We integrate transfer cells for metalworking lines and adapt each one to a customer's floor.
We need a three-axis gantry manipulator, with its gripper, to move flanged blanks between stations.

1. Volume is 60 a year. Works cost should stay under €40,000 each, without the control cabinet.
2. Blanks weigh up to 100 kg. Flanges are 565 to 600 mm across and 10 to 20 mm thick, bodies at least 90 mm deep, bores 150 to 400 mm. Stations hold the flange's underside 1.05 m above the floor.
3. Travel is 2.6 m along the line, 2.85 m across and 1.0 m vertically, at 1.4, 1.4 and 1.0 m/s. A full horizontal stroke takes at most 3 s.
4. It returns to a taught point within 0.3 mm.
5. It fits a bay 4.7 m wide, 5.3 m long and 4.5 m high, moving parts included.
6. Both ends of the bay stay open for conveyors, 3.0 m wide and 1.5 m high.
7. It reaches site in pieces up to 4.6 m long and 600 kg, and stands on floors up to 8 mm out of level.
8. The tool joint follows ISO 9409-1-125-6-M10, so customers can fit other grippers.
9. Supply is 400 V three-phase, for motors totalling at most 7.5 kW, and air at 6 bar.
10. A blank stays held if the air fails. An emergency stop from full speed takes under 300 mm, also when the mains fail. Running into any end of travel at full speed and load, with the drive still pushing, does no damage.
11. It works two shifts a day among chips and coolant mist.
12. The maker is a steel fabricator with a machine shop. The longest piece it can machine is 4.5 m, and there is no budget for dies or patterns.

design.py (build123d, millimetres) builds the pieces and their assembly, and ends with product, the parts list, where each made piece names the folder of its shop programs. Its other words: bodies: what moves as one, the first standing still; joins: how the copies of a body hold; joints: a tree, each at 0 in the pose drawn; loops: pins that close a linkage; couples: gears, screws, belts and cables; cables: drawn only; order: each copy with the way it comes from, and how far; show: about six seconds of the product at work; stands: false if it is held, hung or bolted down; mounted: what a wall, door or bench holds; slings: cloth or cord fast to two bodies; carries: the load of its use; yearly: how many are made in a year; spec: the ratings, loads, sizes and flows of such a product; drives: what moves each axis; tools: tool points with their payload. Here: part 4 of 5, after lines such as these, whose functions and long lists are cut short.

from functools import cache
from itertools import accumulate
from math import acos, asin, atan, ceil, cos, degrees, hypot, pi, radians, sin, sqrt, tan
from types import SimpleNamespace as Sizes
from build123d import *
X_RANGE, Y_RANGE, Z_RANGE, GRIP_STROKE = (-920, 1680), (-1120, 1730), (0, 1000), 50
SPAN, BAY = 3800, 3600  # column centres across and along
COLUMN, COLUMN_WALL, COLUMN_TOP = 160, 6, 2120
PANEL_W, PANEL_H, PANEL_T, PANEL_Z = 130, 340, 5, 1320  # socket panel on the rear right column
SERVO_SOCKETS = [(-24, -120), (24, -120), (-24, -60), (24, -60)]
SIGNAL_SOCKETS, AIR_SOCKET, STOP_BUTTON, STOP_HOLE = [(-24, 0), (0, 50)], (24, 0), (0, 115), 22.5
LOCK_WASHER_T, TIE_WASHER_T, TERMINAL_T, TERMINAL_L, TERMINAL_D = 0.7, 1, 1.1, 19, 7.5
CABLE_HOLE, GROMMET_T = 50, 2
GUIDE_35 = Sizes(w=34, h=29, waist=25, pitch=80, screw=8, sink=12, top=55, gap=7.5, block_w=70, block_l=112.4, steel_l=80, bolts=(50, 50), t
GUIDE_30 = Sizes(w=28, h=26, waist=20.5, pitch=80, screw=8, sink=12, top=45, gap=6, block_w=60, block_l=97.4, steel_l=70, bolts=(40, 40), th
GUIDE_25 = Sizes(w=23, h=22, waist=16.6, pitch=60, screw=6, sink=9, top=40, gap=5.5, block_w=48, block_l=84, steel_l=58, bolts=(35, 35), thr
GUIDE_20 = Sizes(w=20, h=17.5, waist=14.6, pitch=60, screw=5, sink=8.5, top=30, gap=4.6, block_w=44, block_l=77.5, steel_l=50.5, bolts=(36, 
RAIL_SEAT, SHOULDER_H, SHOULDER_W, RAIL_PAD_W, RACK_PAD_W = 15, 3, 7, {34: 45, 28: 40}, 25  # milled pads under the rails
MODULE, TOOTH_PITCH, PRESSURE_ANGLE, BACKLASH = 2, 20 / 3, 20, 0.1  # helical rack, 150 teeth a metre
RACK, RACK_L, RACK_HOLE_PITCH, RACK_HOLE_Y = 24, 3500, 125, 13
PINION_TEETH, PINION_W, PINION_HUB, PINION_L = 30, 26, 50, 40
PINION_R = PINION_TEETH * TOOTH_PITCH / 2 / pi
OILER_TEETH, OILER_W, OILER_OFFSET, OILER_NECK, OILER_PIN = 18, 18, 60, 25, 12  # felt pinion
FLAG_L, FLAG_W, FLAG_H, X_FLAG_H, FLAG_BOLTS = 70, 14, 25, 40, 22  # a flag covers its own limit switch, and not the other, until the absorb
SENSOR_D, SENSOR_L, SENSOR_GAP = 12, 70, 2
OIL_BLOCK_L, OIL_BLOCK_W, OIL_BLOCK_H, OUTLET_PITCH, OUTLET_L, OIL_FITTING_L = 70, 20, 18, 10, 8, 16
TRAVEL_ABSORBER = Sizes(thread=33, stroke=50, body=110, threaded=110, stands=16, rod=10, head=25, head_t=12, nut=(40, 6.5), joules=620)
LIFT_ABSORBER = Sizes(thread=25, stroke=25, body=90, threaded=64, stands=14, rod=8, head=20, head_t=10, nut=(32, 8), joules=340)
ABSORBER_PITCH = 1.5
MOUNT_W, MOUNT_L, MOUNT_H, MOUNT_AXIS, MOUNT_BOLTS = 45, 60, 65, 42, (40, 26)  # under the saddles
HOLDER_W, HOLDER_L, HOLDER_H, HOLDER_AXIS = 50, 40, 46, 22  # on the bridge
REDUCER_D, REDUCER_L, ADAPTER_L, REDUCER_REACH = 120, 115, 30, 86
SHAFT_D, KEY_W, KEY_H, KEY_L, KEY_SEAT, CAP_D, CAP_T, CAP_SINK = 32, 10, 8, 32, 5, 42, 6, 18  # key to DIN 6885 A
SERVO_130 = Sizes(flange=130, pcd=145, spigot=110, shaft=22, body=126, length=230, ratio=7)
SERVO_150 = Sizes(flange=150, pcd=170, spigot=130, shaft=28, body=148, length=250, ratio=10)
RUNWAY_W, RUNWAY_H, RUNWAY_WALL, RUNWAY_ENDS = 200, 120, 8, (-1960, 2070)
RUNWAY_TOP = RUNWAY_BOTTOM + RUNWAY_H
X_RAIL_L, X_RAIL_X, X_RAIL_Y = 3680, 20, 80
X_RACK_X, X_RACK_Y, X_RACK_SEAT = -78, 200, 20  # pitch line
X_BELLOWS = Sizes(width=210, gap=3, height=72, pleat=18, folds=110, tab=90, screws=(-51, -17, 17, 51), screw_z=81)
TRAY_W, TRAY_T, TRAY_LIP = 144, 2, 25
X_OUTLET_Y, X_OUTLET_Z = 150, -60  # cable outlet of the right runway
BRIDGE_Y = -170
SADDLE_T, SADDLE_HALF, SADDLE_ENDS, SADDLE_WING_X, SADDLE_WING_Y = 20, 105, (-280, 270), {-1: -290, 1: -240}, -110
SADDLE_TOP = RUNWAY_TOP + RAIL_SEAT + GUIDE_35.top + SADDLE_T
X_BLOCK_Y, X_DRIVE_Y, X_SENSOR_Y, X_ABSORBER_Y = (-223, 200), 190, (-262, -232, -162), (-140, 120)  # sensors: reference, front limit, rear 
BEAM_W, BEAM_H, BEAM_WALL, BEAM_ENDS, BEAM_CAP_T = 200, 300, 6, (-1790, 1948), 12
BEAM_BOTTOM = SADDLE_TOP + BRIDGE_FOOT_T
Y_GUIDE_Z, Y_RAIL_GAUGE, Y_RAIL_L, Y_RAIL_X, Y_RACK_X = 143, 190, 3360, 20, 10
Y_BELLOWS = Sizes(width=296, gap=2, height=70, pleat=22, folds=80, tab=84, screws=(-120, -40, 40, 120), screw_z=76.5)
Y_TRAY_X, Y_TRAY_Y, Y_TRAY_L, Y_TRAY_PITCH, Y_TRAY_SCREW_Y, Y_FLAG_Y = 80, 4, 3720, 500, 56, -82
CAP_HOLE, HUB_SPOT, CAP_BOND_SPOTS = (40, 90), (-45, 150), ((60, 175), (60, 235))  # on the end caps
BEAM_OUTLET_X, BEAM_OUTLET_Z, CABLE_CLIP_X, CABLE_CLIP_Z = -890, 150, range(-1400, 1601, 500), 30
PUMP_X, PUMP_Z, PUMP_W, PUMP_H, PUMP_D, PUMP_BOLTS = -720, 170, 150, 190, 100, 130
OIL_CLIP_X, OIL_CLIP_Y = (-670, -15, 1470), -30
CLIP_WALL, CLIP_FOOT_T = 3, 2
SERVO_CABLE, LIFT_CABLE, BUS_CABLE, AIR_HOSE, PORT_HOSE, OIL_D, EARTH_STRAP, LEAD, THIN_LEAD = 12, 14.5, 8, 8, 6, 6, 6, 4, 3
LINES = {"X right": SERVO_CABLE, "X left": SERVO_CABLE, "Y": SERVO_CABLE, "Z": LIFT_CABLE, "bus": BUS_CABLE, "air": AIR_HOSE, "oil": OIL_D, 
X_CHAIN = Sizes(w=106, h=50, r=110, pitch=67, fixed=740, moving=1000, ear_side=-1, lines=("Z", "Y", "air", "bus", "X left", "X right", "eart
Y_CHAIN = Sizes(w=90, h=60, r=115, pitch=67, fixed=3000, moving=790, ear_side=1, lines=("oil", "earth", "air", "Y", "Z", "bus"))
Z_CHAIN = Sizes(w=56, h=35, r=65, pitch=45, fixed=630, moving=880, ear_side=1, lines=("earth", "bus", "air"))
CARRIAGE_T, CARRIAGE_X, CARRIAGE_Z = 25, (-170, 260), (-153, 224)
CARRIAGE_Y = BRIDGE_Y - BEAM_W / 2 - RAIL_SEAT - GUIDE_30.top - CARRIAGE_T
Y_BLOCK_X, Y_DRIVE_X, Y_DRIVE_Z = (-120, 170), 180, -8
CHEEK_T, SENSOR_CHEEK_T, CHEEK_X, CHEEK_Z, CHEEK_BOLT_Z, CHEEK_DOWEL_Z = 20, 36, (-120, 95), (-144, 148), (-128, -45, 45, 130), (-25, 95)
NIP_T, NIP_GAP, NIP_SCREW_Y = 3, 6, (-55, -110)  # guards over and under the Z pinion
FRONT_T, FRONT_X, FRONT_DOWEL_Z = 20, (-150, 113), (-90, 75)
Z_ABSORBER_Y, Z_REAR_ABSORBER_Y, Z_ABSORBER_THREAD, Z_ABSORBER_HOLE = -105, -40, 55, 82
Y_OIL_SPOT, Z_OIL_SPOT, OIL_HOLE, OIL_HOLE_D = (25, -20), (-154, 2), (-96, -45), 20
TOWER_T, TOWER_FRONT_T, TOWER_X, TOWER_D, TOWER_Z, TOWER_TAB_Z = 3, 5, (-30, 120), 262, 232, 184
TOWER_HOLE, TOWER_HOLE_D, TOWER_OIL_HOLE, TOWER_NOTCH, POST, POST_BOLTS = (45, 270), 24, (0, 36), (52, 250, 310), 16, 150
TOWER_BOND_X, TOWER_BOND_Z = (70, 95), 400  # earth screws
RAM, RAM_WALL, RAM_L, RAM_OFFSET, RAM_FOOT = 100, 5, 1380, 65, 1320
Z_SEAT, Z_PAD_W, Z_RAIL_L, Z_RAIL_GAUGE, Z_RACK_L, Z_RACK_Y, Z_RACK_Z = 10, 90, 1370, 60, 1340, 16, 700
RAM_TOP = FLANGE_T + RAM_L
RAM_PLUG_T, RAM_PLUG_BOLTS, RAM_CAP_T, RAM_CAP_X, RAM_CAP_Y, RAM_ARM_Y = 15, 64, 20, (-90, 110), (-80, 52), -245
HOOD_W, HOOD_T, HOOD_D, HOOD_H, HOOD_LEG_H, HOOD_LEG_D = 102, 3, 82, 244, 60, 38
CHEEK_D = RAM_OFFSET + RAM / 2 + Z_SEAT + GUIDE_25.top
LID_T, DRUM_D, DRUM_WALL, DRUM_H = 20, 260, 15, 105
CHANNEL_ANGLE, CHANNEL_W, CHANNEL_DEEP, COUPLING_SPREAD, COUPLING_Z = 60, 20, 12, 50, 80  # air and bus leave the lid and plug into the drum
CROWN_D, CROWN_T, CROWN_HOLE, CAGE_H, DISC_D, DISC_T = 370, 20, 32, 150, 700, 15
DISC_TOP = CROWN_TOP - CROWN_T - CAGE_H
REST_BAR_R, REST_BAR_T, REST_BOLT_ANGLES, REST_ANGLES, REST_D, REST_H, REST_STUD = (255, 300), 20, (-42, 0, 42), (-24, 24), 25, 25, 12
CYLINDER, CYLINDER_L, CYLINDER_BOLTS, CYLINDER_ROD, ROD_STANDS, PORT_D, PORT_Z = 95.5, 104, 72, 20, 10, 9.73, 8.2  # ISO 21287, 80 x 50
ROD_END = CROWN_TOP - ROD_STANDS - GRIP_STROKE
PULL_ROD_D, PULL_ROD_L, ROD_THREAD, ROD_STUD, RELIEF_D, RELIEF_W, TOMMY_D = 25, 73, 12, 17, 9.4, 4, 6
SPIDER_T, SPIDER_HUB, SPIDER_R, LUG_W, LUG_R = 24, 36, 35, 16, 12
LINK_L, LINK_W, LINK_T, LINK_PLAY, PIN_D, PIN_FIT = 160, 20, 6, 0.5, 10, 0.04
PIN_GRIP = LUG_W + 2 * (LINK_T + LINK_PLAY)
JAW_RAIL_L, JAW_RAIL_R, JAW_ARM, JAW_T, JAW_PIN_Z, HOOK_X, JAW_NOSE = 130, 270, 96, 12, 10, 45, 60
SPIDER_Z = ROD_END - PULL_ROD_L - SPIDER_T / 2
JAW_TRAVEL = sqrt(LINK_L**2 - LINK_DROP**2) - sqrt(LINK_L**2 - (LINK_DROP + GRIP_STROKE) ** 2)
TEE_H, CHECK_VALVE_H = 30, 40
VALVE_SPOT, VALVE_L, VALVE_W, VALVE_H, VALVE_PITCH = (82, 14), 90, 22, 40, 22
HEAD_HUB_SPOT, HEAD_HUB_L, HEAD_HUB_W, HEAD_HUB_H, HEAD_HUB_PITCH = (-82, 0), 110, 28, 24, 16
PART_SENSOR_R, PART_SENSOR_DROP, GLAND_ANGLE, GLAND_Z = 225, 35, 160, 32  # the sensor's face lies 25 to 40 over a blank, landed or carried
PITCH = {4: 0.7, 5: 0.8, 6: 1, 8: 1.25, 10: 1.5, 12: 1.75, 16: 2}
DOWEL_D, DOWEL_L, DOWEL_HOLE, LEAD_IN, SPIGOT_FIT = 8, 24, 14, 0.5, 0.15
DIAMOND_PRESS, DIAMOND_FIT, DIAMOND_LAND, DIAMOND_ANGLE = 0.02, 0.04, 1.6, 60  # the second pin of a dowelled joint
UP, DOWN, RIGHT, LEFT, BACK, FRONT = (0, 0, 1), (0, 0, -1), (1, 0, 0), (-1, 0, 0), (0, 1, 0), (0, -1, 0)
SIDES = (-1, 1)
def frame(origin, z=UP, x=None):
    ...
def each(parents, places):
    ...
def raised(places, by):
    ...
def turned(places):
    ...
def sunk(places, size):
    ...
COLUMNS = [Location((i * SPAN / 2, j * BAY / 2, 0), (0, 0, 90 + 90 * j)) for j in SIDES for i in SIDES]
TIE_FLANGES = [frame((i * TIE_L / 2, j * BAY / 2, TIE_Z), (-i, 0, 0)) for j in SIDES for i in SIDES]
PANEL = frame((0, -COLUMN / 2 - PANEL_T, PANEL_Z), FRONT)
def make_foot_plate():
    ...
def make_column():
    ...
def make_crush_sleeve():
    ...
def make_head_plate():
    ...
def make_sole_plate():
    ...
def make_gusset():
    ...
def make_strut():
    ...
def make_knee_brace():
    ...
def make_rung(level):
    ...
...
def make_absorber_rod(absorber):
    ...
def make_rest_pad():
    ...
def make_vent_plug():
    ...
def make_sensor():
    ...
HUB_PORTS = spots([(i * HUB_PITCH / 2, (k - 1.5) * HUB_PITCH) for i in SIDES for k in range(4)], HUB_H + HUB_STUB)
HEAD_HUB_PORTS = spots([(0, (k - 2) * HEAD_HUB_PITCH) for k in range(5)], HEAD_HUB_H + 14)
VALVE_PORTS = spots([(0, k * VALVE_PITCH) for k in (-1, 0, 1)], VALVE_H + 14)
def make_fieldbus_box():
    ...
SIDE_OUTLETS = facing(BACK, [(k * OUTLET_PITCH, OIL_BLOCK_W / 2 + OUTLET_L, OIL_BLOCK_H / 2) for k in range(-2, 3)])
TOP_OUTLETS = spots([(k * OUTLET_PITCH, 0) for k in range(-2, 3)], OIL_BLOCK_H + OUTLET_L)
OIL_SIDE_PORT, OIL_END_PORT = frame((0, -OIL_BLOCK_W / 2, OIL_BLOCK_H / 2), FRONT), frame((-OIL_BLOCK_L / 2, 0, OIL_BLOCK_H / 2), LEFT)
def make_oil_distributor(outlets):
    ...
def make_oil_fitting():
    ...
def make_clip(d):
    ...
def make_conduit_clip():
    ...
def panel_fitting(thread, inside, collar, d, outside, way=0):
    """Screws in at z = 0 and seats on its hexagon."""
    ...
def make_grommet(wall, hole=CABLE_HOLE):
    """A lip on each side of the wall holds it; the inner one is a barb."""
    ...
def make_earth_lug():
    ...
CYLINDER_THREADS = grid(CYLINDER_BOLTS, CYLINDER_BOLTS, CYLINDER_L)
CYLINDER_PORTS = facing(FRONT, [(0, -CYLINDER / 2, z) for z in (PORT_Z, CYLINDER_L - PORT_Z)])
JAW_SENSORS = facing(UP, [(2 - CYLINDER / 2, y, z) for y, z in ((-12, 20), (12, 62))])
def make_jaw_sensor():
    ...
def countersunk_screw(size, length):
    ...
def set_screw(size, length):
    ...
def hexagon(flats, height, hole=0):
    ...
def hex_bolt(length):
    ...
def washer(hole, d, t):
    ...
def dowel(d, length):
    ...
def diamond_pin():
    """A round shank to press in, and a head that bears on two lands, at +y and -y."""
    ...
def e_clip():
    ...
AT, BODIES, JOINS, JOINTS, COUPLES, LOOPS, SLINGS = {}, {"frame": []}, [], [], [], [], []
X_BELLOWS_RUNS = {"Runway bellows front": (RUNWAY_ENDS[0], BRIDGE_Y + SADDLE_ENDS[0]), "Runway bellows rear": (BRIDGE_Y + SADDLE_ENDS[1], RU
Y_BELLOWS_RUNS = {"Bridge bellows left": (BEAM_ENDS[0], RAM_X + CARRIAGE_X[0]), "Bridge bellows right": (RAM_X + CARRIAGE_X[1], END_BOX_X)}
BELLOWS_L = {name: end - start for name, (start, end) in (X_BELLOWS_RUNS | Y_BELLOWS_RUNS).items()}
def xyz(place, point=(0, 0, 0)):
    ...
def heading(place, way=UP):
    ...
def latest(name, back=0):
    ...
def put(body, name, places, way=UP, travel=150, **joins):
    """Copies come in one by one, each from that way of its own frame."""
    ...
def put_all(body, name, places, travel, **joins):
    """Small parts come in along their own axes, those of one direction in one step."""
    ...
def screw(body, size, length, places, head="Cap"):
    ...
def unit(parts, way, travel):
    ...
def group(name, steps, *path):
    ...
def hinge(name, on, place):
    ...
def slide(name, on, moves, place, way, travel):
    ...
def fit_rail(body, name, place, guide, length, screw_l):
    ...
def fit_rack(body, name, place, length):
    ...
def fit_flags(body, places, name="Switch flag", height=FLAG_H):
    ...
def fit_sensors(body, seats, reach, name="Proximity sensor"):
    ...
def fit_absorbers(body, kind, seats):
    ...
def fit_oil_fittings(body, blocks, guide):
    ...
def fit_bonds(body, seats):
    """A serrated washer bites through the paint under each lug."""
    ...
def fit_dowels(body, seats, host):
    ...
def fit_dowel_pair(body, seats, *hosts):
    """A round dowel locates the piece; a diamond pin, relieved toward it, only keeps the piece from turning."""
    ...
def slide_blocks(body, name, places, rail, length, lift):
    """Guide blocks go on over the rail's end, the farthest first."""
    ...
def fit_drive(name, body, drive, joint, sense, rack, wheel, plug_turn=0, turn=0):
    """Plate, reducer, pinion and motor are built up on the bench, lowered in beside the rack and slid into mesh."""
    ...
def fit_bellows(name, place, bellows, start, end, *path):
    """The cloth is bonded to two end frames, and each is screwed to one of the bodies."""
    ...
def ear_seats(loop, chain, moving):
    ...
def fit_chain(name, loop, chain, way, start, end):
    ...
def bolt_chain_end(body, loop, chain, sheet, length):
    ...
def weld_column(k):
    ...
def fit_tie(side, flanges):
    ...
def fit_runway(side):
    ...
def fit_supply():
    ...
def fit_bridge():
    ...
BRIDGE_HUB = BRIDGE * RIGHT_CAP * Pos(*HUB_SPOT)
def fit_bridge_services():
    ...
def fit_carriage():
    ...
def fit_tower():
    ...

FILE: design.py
def fit_ram():
    rack, front = RAM_AT * Z_RACK, -CHEEK_D - FRONT_T
    steps = put("ram", "Ram tube", [RAM_AT])
    tube = [latest("Ram tube")]
    steps += put("ram", "Tool flange", [RAM_AT], DOWN, weld=tube) + put("ram", "Ram plug", [RAM_AT * Pos(0, 0, RAM_TOP)], weld=tube)
    steps += put("ram", "Ram rail pad", [RAM_AT * Z_PAD], weld=tube) + put("ram", "Ram rack pad", [rack], weld=tube)
    for rail, blocks in zip(each([RAM_AT], Z_RAILS), (Z_BLOCKS[::2], Z_BLOCKS[1::2])):
        steps += fit_rail("ram", "Ram rail", rail, GUIDE_25, Z_RAIL_L, 20) + slide_blocks("carriage", "Ram block", each([CARRIAGE], blocks), rail, Z_RAIL_L, 60)
    steps += fit_oil_fittings("carriage", each([CARRIAGE], Z_BLOCKS), GUIDE_25)
    steps = group("ram", steps + fit_rack("ram", "Ram rack", rack, Z_RACK_L) + fit_flags("ram", each([RAM_AT], Z_FLAGS)), (0, 0, -600))
    for name, x in zip(("Drive cheek", "Sensor cheek"), CHEEK_X):
        steps += fit_dowel_pair("carriage", each([CARRIAGE], cheek_spots(-CHEEK_D, FRONT, FRONT_DOWEL_Z, [x])), latest(name))
    plate = put("carriage", "Front plate", [CARRIAGE], FRONT) + put_all("carriage", "Block key", each([CARRIAGE], BLOCK_KEYS), 20, press=[latest("Front plate")])
    steps += group("front plate", plate, (0, -150, 0))
    steps += screw("carriage", 8, 25, sunk(each([CARRIAGE], cheek_spots(front, FRONT, CHEEK_BOLT_Z)), 8))
    steps += screw("carriage", 6, 20, sunk(each(each([CARRIAGE], Z_BLOCKS), block_holes(GUIDE_25, FRONT_T)), 6))
    steps += fit_drive("Z", "carriage", CARRIAGE * Z_DRIVE, "Z", -1, latest("Ram rack"), latest("Oiler wheel"), -90)
    steps += fit_absorbers("carriage", "Lift", each([CARRIAGE], Z_ABSORBERS))
    steps += put("carriage", "Nip guard", each([CARRIAGE], NIP_GUARDS), LEFT, 100) + screw("carriage", 5, 12, raised(each([CARRIAGE], NIP_THREADS), NIP_T), "Button")
    steps += fit_chain("Cable drag chain Z", Z_LOOP, Z_CHAIN, BACK, "carriage", "ram")
    cap = put("ram", "Ram cap", [RAM_AT * RAM_CAP]) + put("ram", "Chain hood", [RAM_AT * HOOD], weld=[latest("Ram cap")])
    cap += put("ram", "Hood lid", [RAM_AT * HOOD * Pos(0, 0, HOOD_H)], weld=[latest("Chain hood")])
    steps += group("ram cap", cap, (0, 0, 300)) + screw("ram", 10, 35, each([RAM_AT * RAM_CAP], CAP_BOLTS))
    steps += put("ram", "Ram grommet", [RAM_AT * RAM_CAP], travel=40) + fit_bonds("ram", [RAM_AT * RAM_CAP * RAM_BOND])
    return steps + bolt_chain_end("ram", Z_LOOP, Z_CHAIN, HOOD_T, 16)


def fit_pin(body, link, x):
    at = link * Pos(x, 0, -PIN_GRIP / 2)
    return put(body, "Link pin", [at], DOWN, 45) + put(body, "E-clip", [at * Pos(0, 0, PIN_GRIP + 0.025) * Rot(0, 0, 180 * (x > 0) + 180)], LEFT, 20)


def fit_gripper():
    """Built upside down from the crown, so that the rods are tightened with tommy bars before the guard goes round them."""
    on = lambda places: each([RAM_AT], places)
    rest_bars, boss, links, cylinder = on(REST_BARS), RAM_AT * BOSS, on(LINKS), RAM_AT * CYLINDER_AT
    sensors = [("ram", "Jaw sensor", cylinder * groove) for groove in JAW_SENSORS]
    steps = put("ram", "Crown plate", [RAM_AT]) + unit([("ram", "Air cylinder", cylinder), ("grip rod", "Cylinder rod", cylinder * Pos(0, 0, GRIP_STROKE)), *sensors], list(UP), 120)
    steps += screw("ram", 10, 35, on(CYLINDER_SCREWS))
    steps += put_all("ram", "Port tee", [cylinder * CYLINDER_PORTS[0]], 30) + put_all("ram", "Check valve", [cylinder * CYLINDER_PORTS[1]], 30)
    steps += put("ram", "Valve", on([VALVE])) + put("ram", "Gripper box", on([HEAD_HUB])) + screw("ram", 4, 16, on(each([VALVE], VALVE_SCREWS) + each([HEAD_HUB], HEAD_HUB_SCREWS)))
    steps += fit_dowel_pair("ram", on(DRUM_DOWELS), latest("Crown plate")) + put("ram", "Drum", [RAM_AT]) + screw("ram", 6, 25, sunk(on(DRUM_SCREWS), 6))
    steps += fit_dowels("ram", on(LID_DOWEL), latest("Drum"))
    for name, seat in zip(("Cable gland", "Air inlet", "Signal socket"), on([GLAND, *COUPLINGS])):
        steps += put_all("ram", name, [seat], 40)
    steps += put("grip rod", "Pull rod", on([Pos(0, 0, ROD_END)]), DOWN) + put("grip rod", "Spider", on([Pos(0, 0, SPIDER_Z)]), DOWN)
    steps += put("grip rod", "Pilot rod", on([Pos(0, 0, SPIDER_Z - SPIDER_T / 2)]), DOWN)
    steps += fit_dowels("ram", on(turned(CROWN_DOWELS)), latest("Crown plate"))
    steps += put("ram", "Rib", on(RIBS), DOWN, 200) + put("ram", "Cage wall", on(WALLS), DOWN, 200) + screw("ram", 6, 25, sunk(on(CROWN_SCREWS), 6))
    steps += fit_dowel_pair("ram", on(DISC_DOWELS), "Rib-1", "Rib-4")
    steps += put("ram", "Linkage guard", on([Pos(0, 0, DISC_TOP)]), DOWN, 350) + screw("ram", 6, 16, on(each(WALLS, [GUARD_SCREW])), "Set")
    for k, link in enumerate(links, 1):
        steps += put(f"link {k}", "Link", [link * Pos(0, 0, i * (PIN_GRIP - LINK_T) / 2) for i in SIDES], RIGHT, 60) + fit_pin(f"link {k}", link, 0)
        hinge(f"link {k}", "grip rod", link)
    disc = put("ram", "Jaw disc", [RAM_AT]) + put("ram", "Rest bar", rest_bars) + screw("ram", 8, 30, on(REST_SCREWS)) + put_all("ram", "Rest pad", each(rest_bars, REST_SEATS), 40)
    steps += group("jaw disc", disc, (0, 0, -250)) + screw("ram", 6, 25, on(DISC_SCREWS)) + fit_sensors("ram", on([PART_SENSOR]), PART_SENSOR_DROP, "Part sensor")
    guide, seats = put("ram", "Pilot boss", [boss]) + put("ram", "Pilot bush", turned([boss]), press=[latest("Pilot boss")]), each([boss], BOSS_SCREWS)
    steps += group("pilot boss", guide, (0, 0, -120)) + put_all("ram", "Washer M8", seats, 30) + screw("ram", 8, 65, raised(seats, 1.6))
    for k, (rail, jaw, link) in enumerate(zip(on(JAW_RAILS), on(JAWS), links), 1):
        body = f"jaw {k}"
        steps += fit_rail("ram", "Jaw rail", rail, GUIDE_20, JAW_RAIL_L, 20) + slide_blocks(body, "Jaw block", [jaw * JAW_BLOCK], rail, JAW_RAIL_L, 60)
        steps += put(body, "Jaw slide", [jaw], DOWN) + screw(body, 5, 12, sunk(each([jaw * JAW_BLOCK], block_holes(GUIDE_20, JAW_T)), 5)) + fit_pin(f"link {k}", link, LINK_L)
        steps += put(body, "Jaw hook", [jaw * HOOK]) + screw(body, 8, 35, sunk([jaw * HOOK], 8))
        slide(body, "ram", body, jaw, LEFT, (0, round(JAW_TRAVEL, 2)))
        LOOPS.append({"between": [f"link {k}", body], "at": xyz(link, (LINK_L, 0, 0)), "axis": heading(link)})
    lid = put("ram", "Centring ring", [RAM_AT], DOWN) + put_all("ram", "Dowel 10", raised(on(FLANGE_DOWEL), -DOWEL_L / 2), 40, press=[latest("Tool flange")])
    lid += put("ram", "Drum lid", [RAM_AT], DOWN) + screw("ram", 10, 25, sunk(raised(on(FLANGE_BOLTS), LID_T), 10))
    return lid + group("gripper", steps, (0, 0, -200)) + put_all("ram", "Cap screw M6x25", sunk(on(LID_SCREWS), 6), 300)


def fit_covers():
    steps = fit_sensors("bridge", [SADDLES[side] * seat for side in SIDES for seat in x_sensors(side)], SADDLE_TOP - RUNWAY_TOP - X_FLAG_H - SENSOR_GAP)
    steps += fit_sensors("carriage", each([CARRIAGE], Z_SENSORS), CHEEK_X[1] + SENSOR_CHEEK_T / 2 - RAM / 2 - FLAG_H - SENSOR_GAP)
    steps += fit_chain("Cable drag chain X", X_LOOP, X_CHAIN, BACK, "frame", "bridge")
    steps += put_all("frame", "Nut M5", raised(each([X_LOOP], ear_holes(X_CHAIN, False)), TRAY_T), 20) + screw("bridge", 5, 16, ear_seats(X_LOOP, X_CHAIN, True))
    for (name, (y, _)), ends in zip(X_BELLOWS_RUNS.items(), (("frame", "bridge"), ("bridge", "frame"))):
        for side in SIDES:
            steps += fit_bellows(name, RUNWAYS[side] * frame((0, y, 0), BACK, LEFT), X_BELLOWS, *ends, (0, 0, 60), (-side * 500, 0, 0))
    return steps


slide("X", "frame", "bridge", BRIDGE, BACK, X_RANGE)
slide("Y", "bridge", "carriage", CARRIAGE, RIGHT, Y_RANGE)
slide("Z", "carriage", "ram", RAM_AT, UP, Z_RANGE)
slide("grip", "ram", "grip rod", RAM_AT * Pos(0, 0, SPIDER_Z), UP, (0, GRIP_STROKE))
ORDER = [step for k in range(4) for step in weld_column(k)] + fit_tie(-1, TIE_FLANGES[:2]) + fit_tie(1, TIE_FLANGES[2:]) + fit_runway(-1) + fit_runway(1) + fit_supply()
ORDER += fit_bridge() + fit_bridge_services() + fit_carriage() + fit_tower() + fit_ram() + fit_gripper() + fit_covers()


# ================================================================ pieces
STEEL, SHEET, TOUGH, FREE_CUTTING = "mild steel S235", "steel DC01", "steel C45", "free-cutting steel 11SMnPb30"
ALUMINIUM, SHEET_ALUMINIUM = "aluminium 6061-T6", "aluminium 5052-H32"
WHITE, BLACK, BLACKENED, ZINC = "#f2f2ee paint", "#141416 paint", "blackened steel", "zinc steel"
MADE = {
    (STEEL, WHITE): [
        "Foot plate", "Column", "Feed column", "Crush sleeve", "Head plate", "Gusset", "Strut", "Low rung", "Middle rung", "Top rung", "Tie pad", "Tie bar", "Tie flange", "Knee brace", "Brace foot", "Brace head", "Brace pad",
        "Runway left", "Runway right", "Bulkhead", "Sole plate", "Runway rail pad", "Runway rack pad", "Stop block", "Absorber holder", "End plate", "Socket panel", "Saddle left", "Saddle right", "Bridge beam",
        "Bridge foot", "Left cap", "Right cap", "End box", "Bridge rail pad", "Bridge rack pad", "Ram tube", "Tool flange", "Ram plug", "Ram rail pad", "Ram rack pad", "Ram cap"],
    (SHEET, WHITE): ["Runway tray", "Bridge tray", "Chain hood", "Hood lid", "Nip guard", "End box cover"],
    (SHEET, BLACK): ["Tower side", "Tower cover", "Pinion guard", "Guard end"],
    (STEEL, BLACK): ["Tower front", "Tower post"],
    (STEEL, ZINC): ["Drive plate", "Lift plate", "Jack block", "Striker", "Absorber mount", "Switch flag", "Runway flag"],
    (ALUMINIUM, WHITE): ["Carriage plate", "Drive cheek", "Sensor cheek", "Front plate", "Crown plate", "Rib", "Cage wall", "Jaw disc"],
    (ALUMINIUM, "#2b303c anodised aluminium"): ["Drum lid", "Drum", "Rest bar", "Pilot boss", "Chain riser"],
    (SHEET_ALUMINIUM, BLACK): ["Linkage guard"],
    (FREE_CUTTING, BLACKENED): ["Shaft cap", "Pull rod"],
    (STEEL, BLACKENED): ["Centring ring"],
    (TOUGH, BLACKENED): ["Spider", "Link", "Link pin", "Jaw slide", "Jaw hook", "Pilot rod"],
}


def tapped(places, d, depth, pitch=None, male=False):
    return [{"male": male, "d": d, "pitch": pitch or PITCH[d], "from": xyz(place), "to": xyz(place, (0, 0, -depth))} for place in places]


def stud(d, length, pitch=None, z=0):
    return tapped([Pos(0, 0, z)], d, length, pitch, male=True)


def bought(name, material, finish, grams, threads=()):
    return {"bought": name, "material": material, "finish": finish, "grams": round(grams, 1), **({"threads": threads} if threads else {})}


def guide_pieces(rail, block, guide, size, length, grams_a_metre, block_grams):
    threads = tapped(block_holes(guide), guide.thread, guide.deep) + (tapped([oil_port(guide)], 6, 7) if guide.port else [])
    return {rail: bought(f"profile rail {size}, {length} long", "bearing steel", "ground steel", grams_a_metre * length / 1000),
            block: bought(f"carriage for profile rail {size}, standard, preloaded, with {'oil port M6' if guide.port else 'long-term lubrication caps'}", "bearing steel", "ground steel", block_grams, threads)}


def reducer_pieces(kind, servo, finish, grams=4700, inlet=STRAIGHT_INPUT):
    name = f"{'right-angle ' * (kind == 'Angle')}planetary reducer {REDUCER_D}, {servo.ratio}:1, 5 arcmin, keyed shaft {SHAFT_D}, clamping hub {servo.shaft}"
    return {f"{kind} reducer": bought(name, "steel", finish, grams, tapped(REDUCER_SCREWS + each([inlet * MOTOR], motor_screws(servo)), 8, 16)),
            f"{kind} reducer input": bought(name, "steel", "steel", 700, tapped([CLAMP_THREAD], 6, 15)),
            f"{kind} reducer output": bought(name, "steel", "ground steel", 1900, tapped([frame((0, 0, 1), DOWN)], 8, 19))}


def absorber_pieces(kind, absorber, grams):
    name = f"hydraulic shock absorber M{absorber.thread} x {ABSORBER_PITCH}, stroke {absorber.stroke}, {absorber.joules} J in an emergency stop, with lock ring"
    return {f"{kind} absorber": bought(name, "steel", BLACKENED, grams[0], stud(absorber.thread, absorber.threaded, ABSORBER_PITCH, absorber.stands)),
            f"{kind} absorber rod": bought(name, "steel", "chrome", grams[1]),
            f"{kind} absorber ring": bought(name, "steel", BLACKENED, grams[2], tapped([Pos(0, 0, absorber.nut[1])], absorber.thread, absorber.nut[1], ABSORBER_PITCH))}


def motor_pieces(kind, name, case_grams, rotor_grams):
    return {f"{kind} motor": bought(name, "aluminium", "#55585e paint", case_grams), f"{kind} motor rotor": bought(name, "steel", "steel", rotor_grams)}


OILER, GRIP_CYLINDER, G_PITCH = "felt lubrication pinion m2, 18 teeth, helical, on its axle M8", "short-stroke air cylinder, bore 80, stroke 50, with two position sensors 24 V", 0.907
EMERGENCY_STOP = "emergency stop button 22 mm, 40 mm head, 2 NC contacts 24 V, with its ring nut"
PIECES = {name: {"folder": name.lower().replace(" ", "_"), "material": material, "finish": finish} for (material, finish), names in MADE.items() for name in names}
PIECES["Pull rod"]["threads"] = stud(ROD_THREAD, ROD_STUD - RELIEF_W, z=ROD_STUD) + tapped([frame((0, 0, -PULL_ROD_L), DOWN)], ROD_THREAD, ROD_STUD + 3)
PIECES["Pilot rod"]["threads"] = stud(ROD_THREAD, SPIDER_T + ROD_STUD - RELIEF_W, z=SPIDER_T + ROD_STUD)
for piece, seats, depth in (("Saddle left", x_sensors(-1), SADDLE_T), ("Saddle right", x_sensors(1), SADDLE_T), ("Sensor cheek", Z_SENSORS, SENSOR_CHEEK_T), ("Jaw disc", [PART_SENSOR], DISC_T)):
    PIECES[piece]["threads"] = tapped(seats, SENSOR_D, depth, 1)
for piece, seats, absorber, depth in (("Absorber mount", [MOUNT_SEAT], TRAVEL_ABSORBER, MOUNT_L), ("Absorber holder", [HOLDER_SEAT], TRAVEL_ABSORBER, HOLDER_L), ("Sensor cheek", Z_ABSORBERS, LIFT_ABSORBER, Z_ABSORBER_THREAD)):
    PIECES[piece].setdefault("threads", []).extend(tapped(seats, absorber.thread, depth, ABSORBER_PITCH))
SCREW_STANDARDS = {"Cap": "ISO4762", "Button": "ISO7380", "Countersunk": "ISO10642", "Jack": "ISO4017", "Set": "ISO4026"}
PIECES |= {name: {"bought": f"{SCREW_STANDARDS[name.split()[0]]} {name.split()[-1]}"} for name in AT if " screw M" in name}
PIECES |= {name: {"bought": standard} for name, standard in {
    "Levelling screw": "ISO4026 M16x30", "Nut M5": "ISO4032 M5", "Nut M8": "ISO4032 M8", "Sensor nut": "ISO4035 M12x1", "Washer M6": "ISO7089 M6", "Washer M8": "ISO7089 M8", "Washer M12": "ISO7089 M12",
    "Washer M16": "ISO7089 M16", "Dowel 8": "ISO2338 8x24", "Dowel 10": "ISO2338 10x24", "E-clip": "DIN6799 8"}.items()}
PIECES |= guide_pieces("Runway rail", "Saddle block", GUIDE_35, 35, X_RAIL_L, 6300, 1450) | guide_pieces("Bridge rail", "Carriage block", GUIDE_30, 30, Y_RAIL_L, 4470, 880)
PIECES |= guide_pieces("Ram rail", "Ram block", GUIDE_25, 25, Z_RAIL_L, 3210, 510) | guide_pieces("Jaw rail", "Jaw block", GUIDE_20, 20, JAW_RAIL_L, 2210, 300)
PIECES |= reducer_pieces("Angle", SERVO_130, "#26282c paint", 8500, ANGLE_INPUT) | reducer_pieces("Travel", SERVO_130, "#26282c paint") | reducer_pieces("Lift", SERVO_150, "#dcdcd8 paint")
PIECES |= motor_pieces("Travel", "AC servo motor 400 V 1.5 kW, 3000 rpm, 4.8 N m, multi-turn absolute encoder, thermal protector, 24 V spring brake 9 N m", 7000, 2400)
PIECES |= motor_pieces("Lift", "AC servo motor 400 V 3 kW, 3000 rpm, 9.5 N m, multi-turn absolute encoder, thermal protector, 24 V spring brake 20 N m", 10500, 3600)
PIECES |= absorber_pieces("Travel", TRAVEL_ABSORBER, (520, 85, 25)) | absorber_pieces("Lift", LIFT_ABSORBER, (240, 40, 20))
PIECES |= {name: bought(f"pleated way cover {bellows.width} x {bellows.height}, {bellows.folds} folds, {name.split()[-1]}", "polyester cloth", "black fabric", grams)
           for runs, bellows, grams in ((X_BELLOWS_RUNS, X_BELLOWS, 1900), (Y_BELLOWS_RUNS, Y_BELLOWS, 2400)) for name in runs}
PIECES |= {f"Cable drag chain {axis}": bought(f"cable drag chain {chain.w} x {chain.h}, bend radius {chain.r}, with dividers, end brackets and strain-relief combs", "PA6", "black plastic",
                                              grams_a_metre * (chain.fixed + chain.moving + pi * chain.r) / 1000)
           for axis, chain, grams_a_metre in (("X", X_CHAIN, 1500), ("Y", Y_CHAIN, 1500), ("Z", Z_CHAIN, 650))}
PIECES |= {f"{name} grommet": bought(f"rubber cable grommet for hole {hole}, wall {wall}", "EPDM rubber", "black rubber", hole * (wall + 6) / 120)
           for name, hole, wall in (("Runway", CABLE_HOLE, RUNWAY_WALL), ("Beam", CABLE_HOLE, BEAM_WALL), ("Cap", CABLE_HOLE, BEAM_CAP_T), ("Ram", CABLE_HOLE, RAM_CAP_T), ("Tower", TOWER_HOLE_D, TOWER_T))}
PIECES |= {
    "Runway cover frame": bought(f"end frame for pleated way cover {X_BELLOWS.width}", "aluminium", "black paint", 85),
    "Bridge cover frame": bought(f"end frame for pleated way cover {Y_BELLOWS.width}", "aluminium", "black paint", 130),
    "Rack": bought(f"helical rack m2, 24 x 24, hardened and ground, {RACK_L} long in sections", "steel C45", "blackened steel", 4.1 * RACK_L),
    "Ram rack": bought(f"helical rack m2, 24 x 24, hardened and ground, {Z_RACK_L} long", "steel C45", "blackened steel", 4.1 * Z_RACK_L),
    "Pinion": bought("helical pinion m2, 30 teeth, case-hardened and ground, bore 32 with keyway", "case-hardening steel 16MnCr5", "ground steel", 600),
    "Parallel key": bought("parallel key DIN6885 A 10 x 8 x 32, steel C45", "steel C45", "steel", 19),
    "Block key": bought("parallel key DIN6885 A 12 x 8 x 56, steel C45", "steel C45", "steel", 40),
    "Diamond pin": bought(f"diamond dowel pin {DOWEL_D} x {DOWEL_L}, straight, shank p6, head {DOWEL_D - DIAMOND_FIT}, hardened and ground", "steel", "ground steel", 7.5),
    "Oiler axle": bought(OILER, "steel", "steel", 80, stud(8, 12, z=12)),
    "Oiler wheel": bought(OILER, "felt", "dark grey felt", 8),
    "Carriage oiler wheel": bought(OILER, "felt", "dark grey felt", 8),
    "Oil pump": bought("timed oil pump 24 V 20 W with 0.7 l tank and level switch", "aluminium", "grey paint", 2300),
    "Oil distributor": bought("oil distributor with five metering valves on its side; spare ports are plugged", "aluminium", "aluminium", 90),
    "Lift oil distributor": bought("oil distributor with five metering valves on its top", "aluminium", "aluminium", 90),
    "Oil fitting": bought("straight push-in fitting M6 for 4 mm oil line", "brass", "nickel", 7, stud(6, 5)),
    "Oil line clip": bought("P-clip for 6 mm line", "PA6", "black plastic", 2),
    "Cable clip": bought("P-clip for 12 mm cable", "PA6", "black plastic", 3),
    "Vent plug": bought("ribbed push-in plug for hole 16", "LDPE", "black plastic", 1),
    "Rest pad": bought("polyurethane rest pad 25 x 25 with stud M8", "TPU", "black rubber", 22, stud(8, REST_STUD)),
    "Part sensor": bought("ultrasonic sensor M12 x 1, 24 V PNP, range 20 to 150 mm, with plug", "brass", "nickel", 25, stud(SENSOR_D, SENSOR_L, 1, SENSOR_L)),
    "Proximity sensor": bought("inductive proximity sensor M12 x 1, 24 V PNP, range 4 mm, with plug", "brass", "nickel", 35, stud(SENSOR_D, SENSOR_L, 1, SENSOR_L)),
    "Fieldbus box": bought("fieldbus input and output box 24 V, IP67, 8 M12 ports", "PA6-GF30", "dark grey plastic", 330),
    "Gripper box": bought("fieldbus input and output box 24 V, IP67, 5 M8 ports", "PA6-GF30", "dark grey plastic", 120),
    "Pendant conduit": bought("stay-put conduit 50, plastic-sheathed steel spiral", "steel", "black plastic", 1200),
    "Conduit clip": bought("stand-off clip for conduit 50", "PA6", "black plastic", 70),
    "Servo socket": bought("hybrid servo panel socket M25, 630 V 30 A, keyed", "zinc", "nickel", 110, stud(25, 12, 1.5)),
    "Signal socket": bought("power inlet and signal socket M12 in thread M16, 24 V DC 4 A, keyed", "brass", "nickel", 25, stud(16, 10, 1.5)),
    "Air inlet": bought("push-in bulkhead fitting M16 for 8 mm hose", "brass", "nickel", 35, stud(16, 14, 1.5)),
    "Stop button": bought(EMERGENCY_STOP, "PA6", "red plastic", 70, stud(22, 10, 1.5)),
    "Button ring nut": bought(EMERGENCY_STOP, "PA6", "black plastic", 2, tapped([Pos(0, 0, 4)], 22, 4, 1.5)),
    "Cable gland": bought("cable gland M16 x 1.5, cable 4 to 8 mm", "PA6", "black plastic", 6, stud(16, 10, 1.5)),
    "Earth lug": bought("crimp ring terminal M6 for 6 to 10 mm2, tinned", "copper", "nickel", 3),
    "Lock washer M6": bought("serrated lock washer DIN 6798 A 6.4", "spring steel", "zinc steel", 0.3),
    "Lock washer M12": bought("serrated lock washer DIN 6798 A 13", "spring steel", "zinc steel", 1.5),
    "Edge trim": bought(f"self-gripping edge trim for sheet {TOWER_T}, cut to length", "EPDM rubber", "black rubber", 5),
    "Air cylinder": bought(GRIP_CYLINDER, "aluminium", "aluminium", 1506, tapped(CYLINDER_THREADS, 10, 20) + tapped(CYLINDER_PORTS, PORT_D, 7.5, G_PITCH)),
    "Cylinder rod": bought(GRIP_CYLINDER, "stainless steel", "chrome", 226, tapped([Pos(0, 0, CYLINDER_L + ROD_STANDS)], ROD_THREAD, 20)),
    "Port tee": bought("push-in run tee G1/8 for 6 mm hose, with a 4 mm branch", "brass", "nickel", 20, stud(PORT_D, 6, G_PITCH)),
    "Check valve": bought("pilot-operated check valve G1/8 for 6 mm hose, pilot port 4 mm", "brass", "nickel", 40, stud(PORT_D, 6, G_PITCH)),
    "Jaw sensor": bought(GRIP_CYLINDER, "PA6", "black plastic", 1),
    "Valve": bought("solenoid valve 5/2, two coils 24 V 2 W, with silencers", "aluminium", "aluminium", 190),
    "Pilot bush": bought("flanged plain bush 20 x 23 x 21.5, flange 30, bronze", "phosphor bronze", "bronze", 22),
}


def servo_axis(joint, kind, copy, servo, newton_metres, motors=1):
    """Force and speed at the racks from motors of 3000 rpm, through reducers and pinions that pass on 95%."""
    rated, speed = round(motors * newton_metres * servo.ratio * 0.95 / PINION_R * 1000, -1), 3000 / 60 / servo.ratio * PINION_TEETH * TOOTH_PITCH
    return {"joint": joint, "by": [f"{kind} motor-{copy}", f"{kind} motor rotor-{copy}"], "rated": rated, "peak": 3 * rated, "speed": round(speed, -2), "brake": True}


LEAST_BEND = 3.1  # diameters, where a line is fixed
BUNDLE = {"X left": (7, -7), "Y": (-7, -7), "X right": (7, 7), "Z": (-7, 7), "bus": (4.5, 18), "air": (-4.5, 18)}  # off the middle of the runway, outboard and up
X_LANE, Y_LANE, Z_LANE = (chain_lanes(chain)[0] for chain in (X_CHAIN, Y_CHAIN, Z_CHAIN))
X_WAY = X_LOOP.position.X
X_RUN_Z, Y_RUN_Z = X_LOOP.position.Z + X_CHAIN.r - BEAM_BOTTOM, Y_LOOP.position.Z - Y_CHAIN.r - BEAM_BOTTOM  # where the chains meet the bridge


def via(body, place, *points, radius=None):
    return [(body, (place * Pos(point)).position, radius) for point in points]


def lead(body, port, length):
    """Straight out of a plug or fitting."""
    return via(body, port, (0, 0, 0), (0, 0, length))


def cable(d, corners, finish="black rubber"):
    """Straight from corner to corner, and round each at the least radius that it bears."""
    ways = [(b[1] - a[1]).normalized() for a, b in zip(corners, corners[1:])]
    stations = [(*corners[0][:2], ways[0])]
    for (body, point, radius), before, after in zip(corners[1:], ways, ways[1:]):
        back = (radius or LEAST_BEND * d) * tan(radians(before.get_angle(after)) / 2)
        stations += [(body, point - before * back, before), (body, point + after * back, after)]
    stations.append((*corners[-1][:2], ways[-1]))
    kept = stations[:1] + [b for a, b in zip(stations, stations[1:]) if (b[1] - a[1]).length > 0.5]
    return {"d": d, "finish": finish, "through": [[body, [round(v, 2) for v in point], [round(v, 4) for v in way]] for body, point, way in kept]}


def in_chain(loop, chain, start, end, name):
    r, lane = chain.r, chain_lanes(chain)[0][name]
    return via(start, loop, (chain.fixed, -r, lane)) + via(start, loop, (-r, -r, lane), (-r, r, lane), radius=r) + via(end, loop, (chain.moving, r, lane))


def to_bridge(socket, depth, name):
    """From the panel up the column, along inside the runway and through the X chain."""
    (a, b), plug = BUNDLE[name], COLUMNS[3] * PANEL * frame((*socket, -depth), DOWN)
    rise = via("frame", plug, (0, 0, COLUMN / 2 + PANEL_T - depth - b)) + via("frame", COLUMNS[3], (-a, -b, PANEL_Z + PANEL_H))
    run = via("frame", RUNWAYS[1], (a, BAY / 2 + b, X_OUTLET_Z + b), (a, X_OUTLET_Y + a, X_OUTLET_Z + b), (X_WAY - X_LANE[name] - SPAN / 2, X_OUTLET_Y + a, X_OUTLET_Z + b))
    return via("frame", plug, (0, 0, 0)) + rise + run + in_chain(X_LOOP, X_CHAIN, "frame", "bridge", name)


def off_x_chain(name, *spots_):
    """Corners on the bridge, as y and z, that stay in the line's lane of the X chain."""
    return via("bridge", BRIDGE, *[(X_WAY - X_LANE[name], y, z) for y, z in spots_])


def to_carriage(name, x, z=None):
    """Up the bridge's right end, through the Y chain and on to x in the tower, where it drops to z."""
    y, top = Y_TRAY_Y - Y_LANE[name], TOWER_TOP - Y_CHAIN.h / 2
    rise = off_x_chain(name, (y, X_RUN_Z), (y, Y_RUN_Z)) if name in ("Y", "Z", "air") else via("bridge", BRIDGE, (X_WAY - 30, y, Y_RUN_Z))
    return rise + in_chain(Y_LOOP, Y_CHAIN, "bridge", "carriage", name) + via("carriage", CARRIAGE, *[(x, BRIDGE_Y + y - CARRIAGE_Y, height) for height in (top, z) if height])


def to_ram(name, start):
    """From x = start out of the tower, round the ram's cap and through the Z chain into the hood."""
    lane, chain_y = Z_LANE[name], -CHEEK_D - FRONT_T - Z_CHAIN.h / 2
    x, y, low = TOWER_X[1] + 25 + 0.7 * lane, 24 + 0.7 * lane, 140 - 0.7 * lane
    out = via("carriage", CARRIAGE, (start, y, 275), (x, y, 275), (x, chain_y, 275), (x, chain_y, low), (lane, chain_y, low))
    return out + in_chain(Z_LOOP, Z_CHAIN, "carriage", "ram", name) + via("ram", RAM_AT * HOOD, (lane, HOOD_T + Z_CHAIN.h / 2, 140))

def to_gripper(name, start, side, stub):
    """Down inside the ram, out through the lid's channel, and in an open loop to its plug on the drum."""
    down, across = via("ram", RAM_AT * HOOD, (Z_LANE[name], -HOOD_FRONT, 140), (Z_LANE[name], -HOOD_FRONT, -100)), side * CHANNEL_W / 4
    out = via("ram", RAM_AT * CHANNEL, (0, across, CHANNEL_DEEP / 2), (DRUM_D / 2 + 38, across, CHANNEL_DEEP / 2))
    return to_ram(name, start) + down + out + lead("ram", RAM_AT * COUPLINGS[side > 0] * Pos(0, 0, stub), 46)[::-1]


def motor_plug(name, copy, servo):
    return AT[name][copy] * servo_plug(servo)


def sensor_plug(copy, name="Proximity sensor"):
    return AT[name][copy] * Pos(0, 0, SENSOR_L)


def servo_cables():
    right, left, across = (motor_plug("Travel motor", k, SERVO_130) for k in (1, 0, 2))
    lift, clipped = motor_plug("Lift motor", 0, SERVO_150), BEAM_W / 2 + SERVO_CABLE / 2 + CLIP_WALL
    ends = {
        "Y": to_carriage("Y", 88, 297) + via("carriage", CARRIAGE, (84, 36, 297), (Y_DRIVE_X, 30, 297), (Y_DRIVE_X, -60, 200)) + lead("carriage", across, 130)[::-1],
        "Z": to_carriage("Z", 72, 275) + via("carriage", CARRIAGE, (36, *TOWER_HOLE), (-170, *TOWER_HOLE)) + lead("carriage", lift, 170)[::-1],
        "X right": off_x_chain("X right", (150, X_RUN_Z)) + via("bridge", BRIDGE, (right.position.X, 150, X_RUN_Z + 10)) + lead("bridge", right, 200)[::-1],
        "X left": off_x_chain("X left", (clipped, X_RUN_Z)) + via("bridge", BRIDGE, (BEAM_ENDS[1] - 50, clipped, CABLE_CLIP_Z), (-1560, clipped, CABLE_CLIP_Z), (left.position.X, 200, 60)) + lead("bridge", left, 110)[::-1]}
    return [cable(LINES[name], to_bridge(socket, 12, name) + ends[name]) for socket, name in zip(SERVO_SOCKETS, BUNDLE)]


def bus_and_air():
    bridge, carriage, gripper = each([BRIDGE_HUB], HUB_PORTS), each([CARRIAGE * CARRIAGE_HUB], HUB_PORTS), each([RAM_AT * HEAD_HUB], HEAD_HUB_PORTS)
    panel, (air, bus), port = COLUMNS[3] * PANEL, each([RAM_AT], COUPLINGS), (BRIDGE.inverse() * bridge[0]).position
    return [
        cable(BUS_CABLE, to_bridge(SIGNAL_SOCKETS[0], 10, "bus") + off_x_chain("bus", (port.Y, X_RUN_Z), (port.Y, port.Z)) + via("bridge", bridge[0], (0, 0, 0))),
        cable(BUS_CABLE, lead("bridge", bridge[3], 34) + to_carriage("bus", 62) + lead("carriage", carriage[3], 40)[::-1]),
        cable(BUS_CABLE, lead("carriage", carriage[2], 28) + via("carriage", CARRIAGE, (68, 76, 305)) + to_gripper("bus", 68, 1, 18)),
        cable(BUS_CABLE, via("ram", bus, (0, 0, -10), (0, 0, -25)) + lead("ram", gripper[4], COUPLING_Z - HEAD_HUB_H - 14)[::-1]),
        cable(AIR_HOSE, to_bridge(AIR_SOCKET, 14, "air") + to_carriage("air", 104, 278) + to_gripper("air", 90, -1, 20), "black plastic"),
        cable(AIR_HOSE, via("ram", air, (0, 0, -14)) + lead("ram", RAM_AT * VALVE * VALVE_PORTS[1], COUPLING_Z - VALVE_H - 14)[::-1], "black plastic"),
        cable(LEAD, via("frame", panel, (*STOP_BUTTON, -40), (*STOP_BUTTON, -55), (*SIGNAL_SOCKETS[1], -55), (*SIGNAL_SOCKETS[1], -10))),
    ]


def sensor_leads():
    bridge, carriage, gripper = each([BRIDGE_HUB], HUB_PORTS), each([CARRIAGE * CARRIAGE_HUB], HUB_PORTS), each([RAM_AT * HEAD_HUB], HEAD_HUB_PORTS)
    outside, inside = BEAM_ENDS[1] + 80, lambda y, z: via("bridge", BRIDGE, (BEAM_ENDS[1] + 80, CAP_HOLE[0] + y, CAP_HOLE[1] + z))
    leads = [lead("bridge", sensor_plug(5 + k), 15 + 6 * k) + via("bridge", BRIDGE, (outside, X_SENSOR_Y[k], 22 + 6 * k)) + lead("bridge", bridge[port], 20)[::-1] for k, port in enumerate((2, 1))]
    leads.append(lead("bridge", bridge[5], 20) + inside(-14, -8) + via("bridge", BRIDGE, (BEAM_ENDS[0] - 30, CAP_HOLE[0] - 14, CAP_HOLE[1] - 8), (BEAM_ENDS[0] - 30, -BEAM_W, 27)) + lead("bridge", sensor_plug(3), 20)[::-1])
    leads.append(lead("bridge", bridge[4], 20) + inside(-10, -16) + via("bridge", BRIDGE, (BEAM_ENDS[0] - 45, CAP_HOLE[0] - 10, CAP_HOLE[1] - 16)) + lead("bridge", sensor_plug(4), 20)[::-1])
    leads.append(lead("bridge", bridge[6], 26) + inside(0, -16) + via("bridge", BRIDGE, (BEAM_OUTLET_X, CAP_HOLE[0], CAP_HOLE[1] - 16), (BEAM_OUTLET_X, 50, BEAM_OUTLET_Z), (BEAM_OUTLET_X, 150, BEAM_OUTLET_Z))
                 + via("bridge", BRIDGE * PUMP, (120, 50, 50), (PUMP_W / 2 - 19, 50, 50)))
    leads += [lead("carriage", sensor_plug(k), 25 + 10 * k) + lead("carriage", carriage[port], 16)[::-1] for k, port in enumerate((6, 5))]
    leads.append(lead("carriage", sensor_plug(2), 13) + via("carriage", sensor_plug(2), (-35, 0, 13), (-35, 0, 45)) + lead("carriage", carriage[4], 16)[::-1])
    leads += [lead("carriage", sensor_plug(7 + k), 14) + via("carriage", CARRIAGE, *low, (161, -20 + 5 * k, 200), (161, 8 + 5 * k, 256), (50 + 6 * k, 8 + 5 * k, 256), (50 + 6 * k, 66, 284)) + lead("carriage", carriage[port], 18)[::-1]
              for k, (port, low) in enumerate(((7, ()), (1, ()), (0, ((255, -65, -95), (255, -65, 100)))))]
    part, gland = sensor_plug(0, "Part sensor"), RAM_AT * GLAND
    leads.append(lead("ram", part, 15) + via("ram", gland, (0, -40, 62), (0, 0, 45), (0, 0, -29), (0, 38, -29)) + lead("ram", gripper[2], 32)[::-1])
    leads.append(lead("ram", gripper[0], 16) + via("ram", RAM_AT, (-55, -65, -70), (55, -65, -70)) + via("ram", RAM_AT * VALVE, (0, -60, 25), (0, 11 - VALVE_L / 2, 25)))
    grooves = each([RAM_AT * CYLINDER_AT], JAW_SENSORS)
    thin = [via("ram", grooves[0], (-2.5, 0, 4), (-36.25, 0, 4)) + via("ram", gripper[3], (0, 0, 0)), via("ram", grooves[1], (-2.5, 0, 2), (-14, 0, 2), (-14, 0, -20)) + lead("ram", gripper[1], 24)[::-1]]
    return [cable(LEAD, corners) for corners in leads] + [cable(THIN_LEAD, corners) for corners in thin]


def port_hoses():
    valve, (cap_end, rod_end) = each([RAM_AT * VALVE], VALVE_PORTS), each([RAM_AT * CYLINDER_AT], CYLINDER_PORTS)
    opens = lead("ram", valve[0], 41.8) + via("ram", cap_end, (60, 0, -25), (56, 0, 14), (22, 0, 14))
    shuts = lead("ram", valve[2], 21) + via("ram", rod_end, (54, -66.8, 14), (54, 0, 14), (22, 0, 14))
    pilot = via("ram", cap_end, (0, 0, TEE_H), (0, 0, CHECK_VALVE_H + 15)) + via("ram", rod_end, (0, 0, CHECK_VALVE_H + 15), (0, 0, CHECK_VALVE_H))  # the air that opens the jaws unseats the check valve
    return [cable(PORT_HOSE, corners, "blue plastic") for corners in (opens, shuts)] + [cable(LEAD, pilot, "blue plastic")]


def oil_lines():
    (left, right, carried), outlet = AT["Oil distributor"], lambda x: via("bridge", BRIDGE * PUMP, (x, -PUMP_H / 2, 45), (x, -PUMP_Z - 25, 45))
    clip = lambda k: via("bridge", BRIDGE * OIL_CLIPS[k], (-40, 0, OIL_D), (40, 0, OIL_D))
    sag = lambda *points: via("bridge", BRIDGE, *[(x, OIL_CLIP_Y, z) for x, z in points], radius=1200)
    lines = [outlet(0) + via("bridge", BRIDGE, (-900, 20, -10), (-900, OIL_CLIP_Y, -OIL_D)) + clip(0) + sag((-345, -65)) + clip(1) + sag((445, -130), (965, -134)) + clip(2) + lead("bridge", right * OIL_SIDE_PORT, 90)[::-1],
             outlet(25) + via("bridge", BRIDGE, (-850, 60, -10), (-1500, 0, -10)) + lead("bridge", left * OIL_SIDE_PORT, 140)[::-1],
             via("bridge", BRIDGE * PUMP, (19 - PUMP_W / 2, 70, 20), (-130, 70, 20)) + via("bridge", BRIDGE, (0, 110, BEAM_H - 40), (1900, 110, BEAM_H - 40), (X_WAY - 30, 110, Y_RUN_Z))
             + to_carriage("oil", 45, 290) + via("carriage", CARRIAGE, (20, 150, 254), (20, 80, 254), (*TOWER_OIL_HOLE, 254), (*TOWER_OIL_HOLE, 165)) + lead("carriage", carried * OIL_SIDE_PORT, 25)[::-1],
             lead("carriage", carried * OIL_END_PORT, 8) + via("carriage", CARRIAGE, (-50, 60, -30), (OIL_HOLE[0], 60, OIL_HOLE[1]), (OIL_HOLE[0], -40, OIL_HOLE[1]))
             + lead("carriage", CARRIAGE * Z_OIL_BLOCK * OIL_END_PORT, 35)[::-1]]
    return [cable(OIL_D, corners, "dark grey plastic") for corners in lines]


def oil_feeds():
    """A metered line to each of the twelve guide blocks and the four felt pinions."""
    fitting = lambda body, place, guide, length: lead(body, place * oil_port(guide) * Pos(0, 0, OIL_FITTING_L), length)[::-1]
    tips, feeds = [axle * Pos(0, 0, -OILER_NECK / 2) for axle in AT["Oiler axle"]], []
    for side, tip in zip(SIDES, tips):
        at = SADDLES[side]
        outlets = each([at * x_oil_block(side)], SIDE_OUTLETS[::side])
        for start, block, way in zip((outlets[1], outlets[3]), x_blocks(side), SIDES):
            feeds.append(lead("bridge", start, 140) + via("bridge", at, (0, way * 90, -SADDLE_T - 16)) + fitting("bridge", at * block, GUIDE_35, 14))
        feeds.append(lead("bridge", outlets[4], 13) + via("bridge", tip, (side * 48, -32, 8.5), (0, -32, 8.5), (0, -9, 0)))
    outlets, blocks, y = each([CARRIAGE * Y_OIL_BLOCK], SIDE_OUTLETS), each([CARRIAGE], Y_BLOCKS), CARRIAGE_T + OIL_BLOCK_H / 2
    for k, block, drop, rise, run in ((0, 2, 14, -30, 25.3), (1, 0, 57, None, 20), (2, 1, 57, None, 20), (4, 3, 14, 75, 30.3)):
        corner = via("carriage", CARRIAGE, (rise, y, Y_OIL_SPOT[1] - OIL_BLOCK_W / 2 - OUTLET_L - drop)) if rise else []
        feeds.append(lead("carriage", outlets[k], drop) + corner + fitting("carriage", blocks[block], GUIDE_30, run))
    feeds.append(lead("carriage", outlets[3], 26) + via("carriage", tips[2], (0, -69, 0), (0, -9, 0)))
    outlets, blocks = each([CARRIAGE * Z_OIL_BLOCK], TOP_OUTLETS), each([CARRIAGE], Z_BLOCKS)
    for start, block, run in zip(outlets, (0, 1, 3, 2), (24, 34, 45, 35)):
        feeds.append(via("carriage", start, (0, 0, 0)) + fitting("carriage", blocks[block], GUIDE_25, run))
    feeds.append(lead("carriage", outlets[4], 18) + via("carriage", tips[3], (0, -70, -10), (0, -35, 0), (0, -9, 0)))
    return [cable(LEAD, corners, "dark grey plastic") for corners in feeds]


def earth_straps():
    _, column, right, left, brace, runway, cap_in, cap_out, tower_in, tower_out, ram = (lug * frame((0, TERMINAL_L, TERMINAL_D / 2), BACK) for lug in AT["Earth lug"])
    across_head = lead("frame", column, 21) + via("frame", AT["Earth lug"][2], (0, TERMINAL_L + 23, 70)) + lead("frame", right, 23)[::-1]
    to_brace = lead("frame", left, 60) + via("frame", RUNWAYS[-1], (-RUNWAY_W / 2 - 14, -250, -RUNWAY_H - 50), radius=300) + lead("frame", brace, 38)[::-1]
    bridge = lead("frame", runway, 12) + via("frame", X_LOOP, (X_CHAIN.fixed + 20, -X_CHAIN.r, X_LANE["earth"])) + in_chain(X_LOOP, X_CHAIN, "frame", "bridge", "earth")
    bridge += off_x_chain("earth", (208, X_RUN_Z), (208, 110)) + lead("bridge", cap_in, 30)[::-1]
    tower = lead("bridge", cap_out, 18) + via("bridge", BRIDGE, (X_WAY - 30, 30, 280)) + to_carriage("earth", 45, 345) + lead("carriage", tower_in, 36)[::-1]
    lift = lead("carriage", tower_out, 45) + to_ram("earth", TOWER_BOND_X[1]) + via("ram", RAM_AT * RAM_CAP, (Z_LANE["earth"], -190, 140)) + lead("ram", ram, 50)[::-1]
    return [cable(EARTH_STRAP, to_brace, "grey plastic")] + [cable(EARTH_STRAP, corners, "green plastic") for corners in (across_head, bridge, tower, lift)]


CABLES = servo_cables() + bus_and_air() + sensor_leads() + port_hoses() + oil_lines() + oil_feeds() + earth_straps()


if __name__ == "__main__":
    runway_bellows_front = make_bellows(X_BELLOWS, BELLOWS_L["Runway bellows front"])
    runway_bellows_rear = make_bellows(X_BELLOWS, BELLOWS_L["Runway bellows rear"])
    foot_plate = make_foot_plate()
    column = make_column()
    crush_sleeve = make_crush_sleeve()
    head_plate = make_head_plate()
    gusset = make_gusset()
    strut = make_strut()
    low_rung = make_rung(0)
    middle_rung = make_rung(1)
    top_rung = make_rung(2)
    tie_pad = make_tie_pad()
    tie_bar = make_tie_bar()
    tie_flange = make_tie_flange()
    bulkhead = make_bulkhead()
    sole_plate = make_sole_plate()
    runway_rail_pad = make_rail_pad(GUIDE_35, X_RAIL_L / 2)
    runway_rack_pad = make_rack_pad(RACK_L / 2, X_RACK_SEAT)
    stop_block = make_stop_block()
    brace_pad = make_brace_pad()
    knee_brace = make_knee_brace()
    brace_foot = make_brace_foot()
    brace_head = make_brace_head()
    runway_rail = make_rail(GUIDE_35, X_RAIL_L)
    rack = make_rack(RACK_L)
    switch_flag = make_switch_flag()
    saddle_block = make_guide_block(GUIDE_35)
    runway_flag = make_runway_flag()
    vent_plug = make_vent_plug()
    oil_fitting = make_oil_fitting()
    absorber_mount = make_absorber_mount()
    absorber_holder = make_absorber_holder()
    travel_absorber = make_absorber(TRAVEL_ABSORBER)
    travel_absorber_rod = make_absorber_rod(TRAVEL_ABSORBER)
    travel_absorber_ring = washer(TRAVEL_ABSORBER.thread, *TRAVEL_ABSORBER.nut)
    lift_absorber = make_absorber(LIFT_ABSORBER)
    lift_absorber_rod = make_absorber_rod(LIFT_ABSORBER)
    lift_absorber_ring = washer(LIFT_ABSORBER.thread, *LIFT_ABSORBER.nut)
    end_plate = make_end_plate()
    runway_grommet = make_grommet(RUNWAY_WALL)
    servo_socket = panel_fitting(25, 12, 30, 26, 28)
    signal_socket = panel_fitting(16, 10, 19, 12, 18)
    air_inlet = panel_fitting(16, 14, 19, 14, 20, way=8)
    earth_lug = make_earth_lug()
    bridge_foot_ = make_bridge_foot()
    bridge_rail_pad = make_rail_pad(GUIDE_30, Y_RAIL_L / 2)
    bridge_rack_pad = make_rack_pad(RACK_L / 2, RAIL_SEAT)
    bridge_rail = make_rail(GUIDE_30, Y_RAIL_L)
    carriage_block = make_guide_block(GUIDE_30)
    bridge_tray = make_bridge_tray()
    striker = make_striker()
    oil_distributor = make_oil_distributor(SIDE_OUTLETS)
    oiler_axle = make_oiler_axle()
    oiler_wheel = make_oiler_wheel(SADDLE_T)
    proximity_sensor = make_sensor()
    drive_plate = make_drive_plate()
    angle_reducer = make_reducer_housing(SERVO_130, angled=True)
    angle_reducer_input = make_reducer_input(SERVO_130, angled=True)
    angle_reducer_output = make_reducer_output(angled=True)
    parallel_key = make_key()
    pinion = make_pinion()
    shaft_cap = make_shaft_cap()
    travel_motor = make_servo_case(SERVO_130)
    travel_motor_rotor = make_servo_rotor(SERVO_130)
    jack_block = make_jack_block()
    pinion_guard = make_pinion_guard()
    guard_end = make_guard_end()
    fieldbus_box = make_fieldbus_box()
    oil_line_clip = make_clip(OIL_D)
    cable_clip = make_clip(SERVO_CABLE)
    cap_grommet = make_grommet(BEAM_CAP_T)
    conduit_clip = make_conduit_clip()
    bridge_cover_frame = make_bellows_frame(Y_BELLOWS)
    tower_post = make_tower_post()
    ram_rail = make_rail(GUIDE_25, Z_RAIL_L)
    ram_block = make_guide_block(GUIDE_25)
    block_key = make_block_key()
    nip_guard = make_nip_guard()
    jaw_sensor = make_jaw_sensor()
    rib = make_rib()
    cage_wall = make_cage_wall()
    link = make_link()
    link_pin = make_link_pin()
    rest_bar = make_rest_bar()
    rest_pad = make_rest_pad()
    jaw_rail = make_rail(GUIDE_20, JAW_RAIL_L)
    jaw_block = make_guide_block(GUIDE_20)
    jaw_slide = make_jaw_slide()
    jaw_hook = make_jaw_hook()
    runway_cover_frame = make_bellows_frame(X_BELLOWS)
    countersunk_screw_m8x20 = countersunk_screw(8, 20)
    dowel_8 = dowel(DOWEL_D, DOWEL_L)
    diamond_pin_ = diamond_pin()
    e_clip_ = e_clip()
    jack_screw_m8x35 = hex_bolt(35)
    levelling_screw = set_screw(16, 30)
    lock_washer_m6 = washer(6.4, 11, LOCK_WASHER_T)
    lock_washer_m12 = washer(13, 20.5, TIE_WASHER_T)
    nut_m5 = hexagon(8, 4.7, 5)
    nut_m8 = hexagon(13, 6.8, 8)
    sensor_nut = hexagon(18, 6, SENSOR_D)
    set_screw_m6x16 = set_screw(6, 16)
    washer_m6 = washer(6.4, 12, 1.6)
    washer_m8 = washer(8.4, 16, 1.6)
    washer_m12 = washer(13, 24, 2.5)
    washer_m16 = washer(17, 30, 3)
    assembly = Compound(children=[
        *[at * make_bellows(Y_BELLOWS, BELLOWS_L["Bridge bellows left"]) for at in AT["Bridge bellows left"]],  # Bridge bellows left
        *[at * make_bellows(Y_BELLOWS, BELLOWS_L["Bridge bellows right"]) for at in AT["Bridge bellows right"]],  # Bridge bellows right
        *[at * runway_bellows_front for at in AT["Runway bellows front"]],  # Runway bellows front
        *[at * runway_bellows_rear for at in AT["Runway bellows rear"]],  # Runway bellows rear
        *[at * make_chain(X_CHAIN) for at in AT["Cable drag chain X"]],  # Cable drag chain X
        *[at * make_chain(Y_CHAIN) for at in AT["Cable drag chain Y"]],  # Cable drag chain Y
        *[at * make_chain(Z_CHAIN) for at in AT["Cable drag chain Z"]],  # Cable drag chain Z
        *[at * foot_plate for at in AT["Foot plate"]],  # Foot plate
        *[at * column for at in AT["Column"]],  # Column
        *[at * crush_sleeve for at in AT["Crush sleeve"]],  # Crush sleeve
        *[at * head_plate for at in AT["Head plate"]],  # Head plate
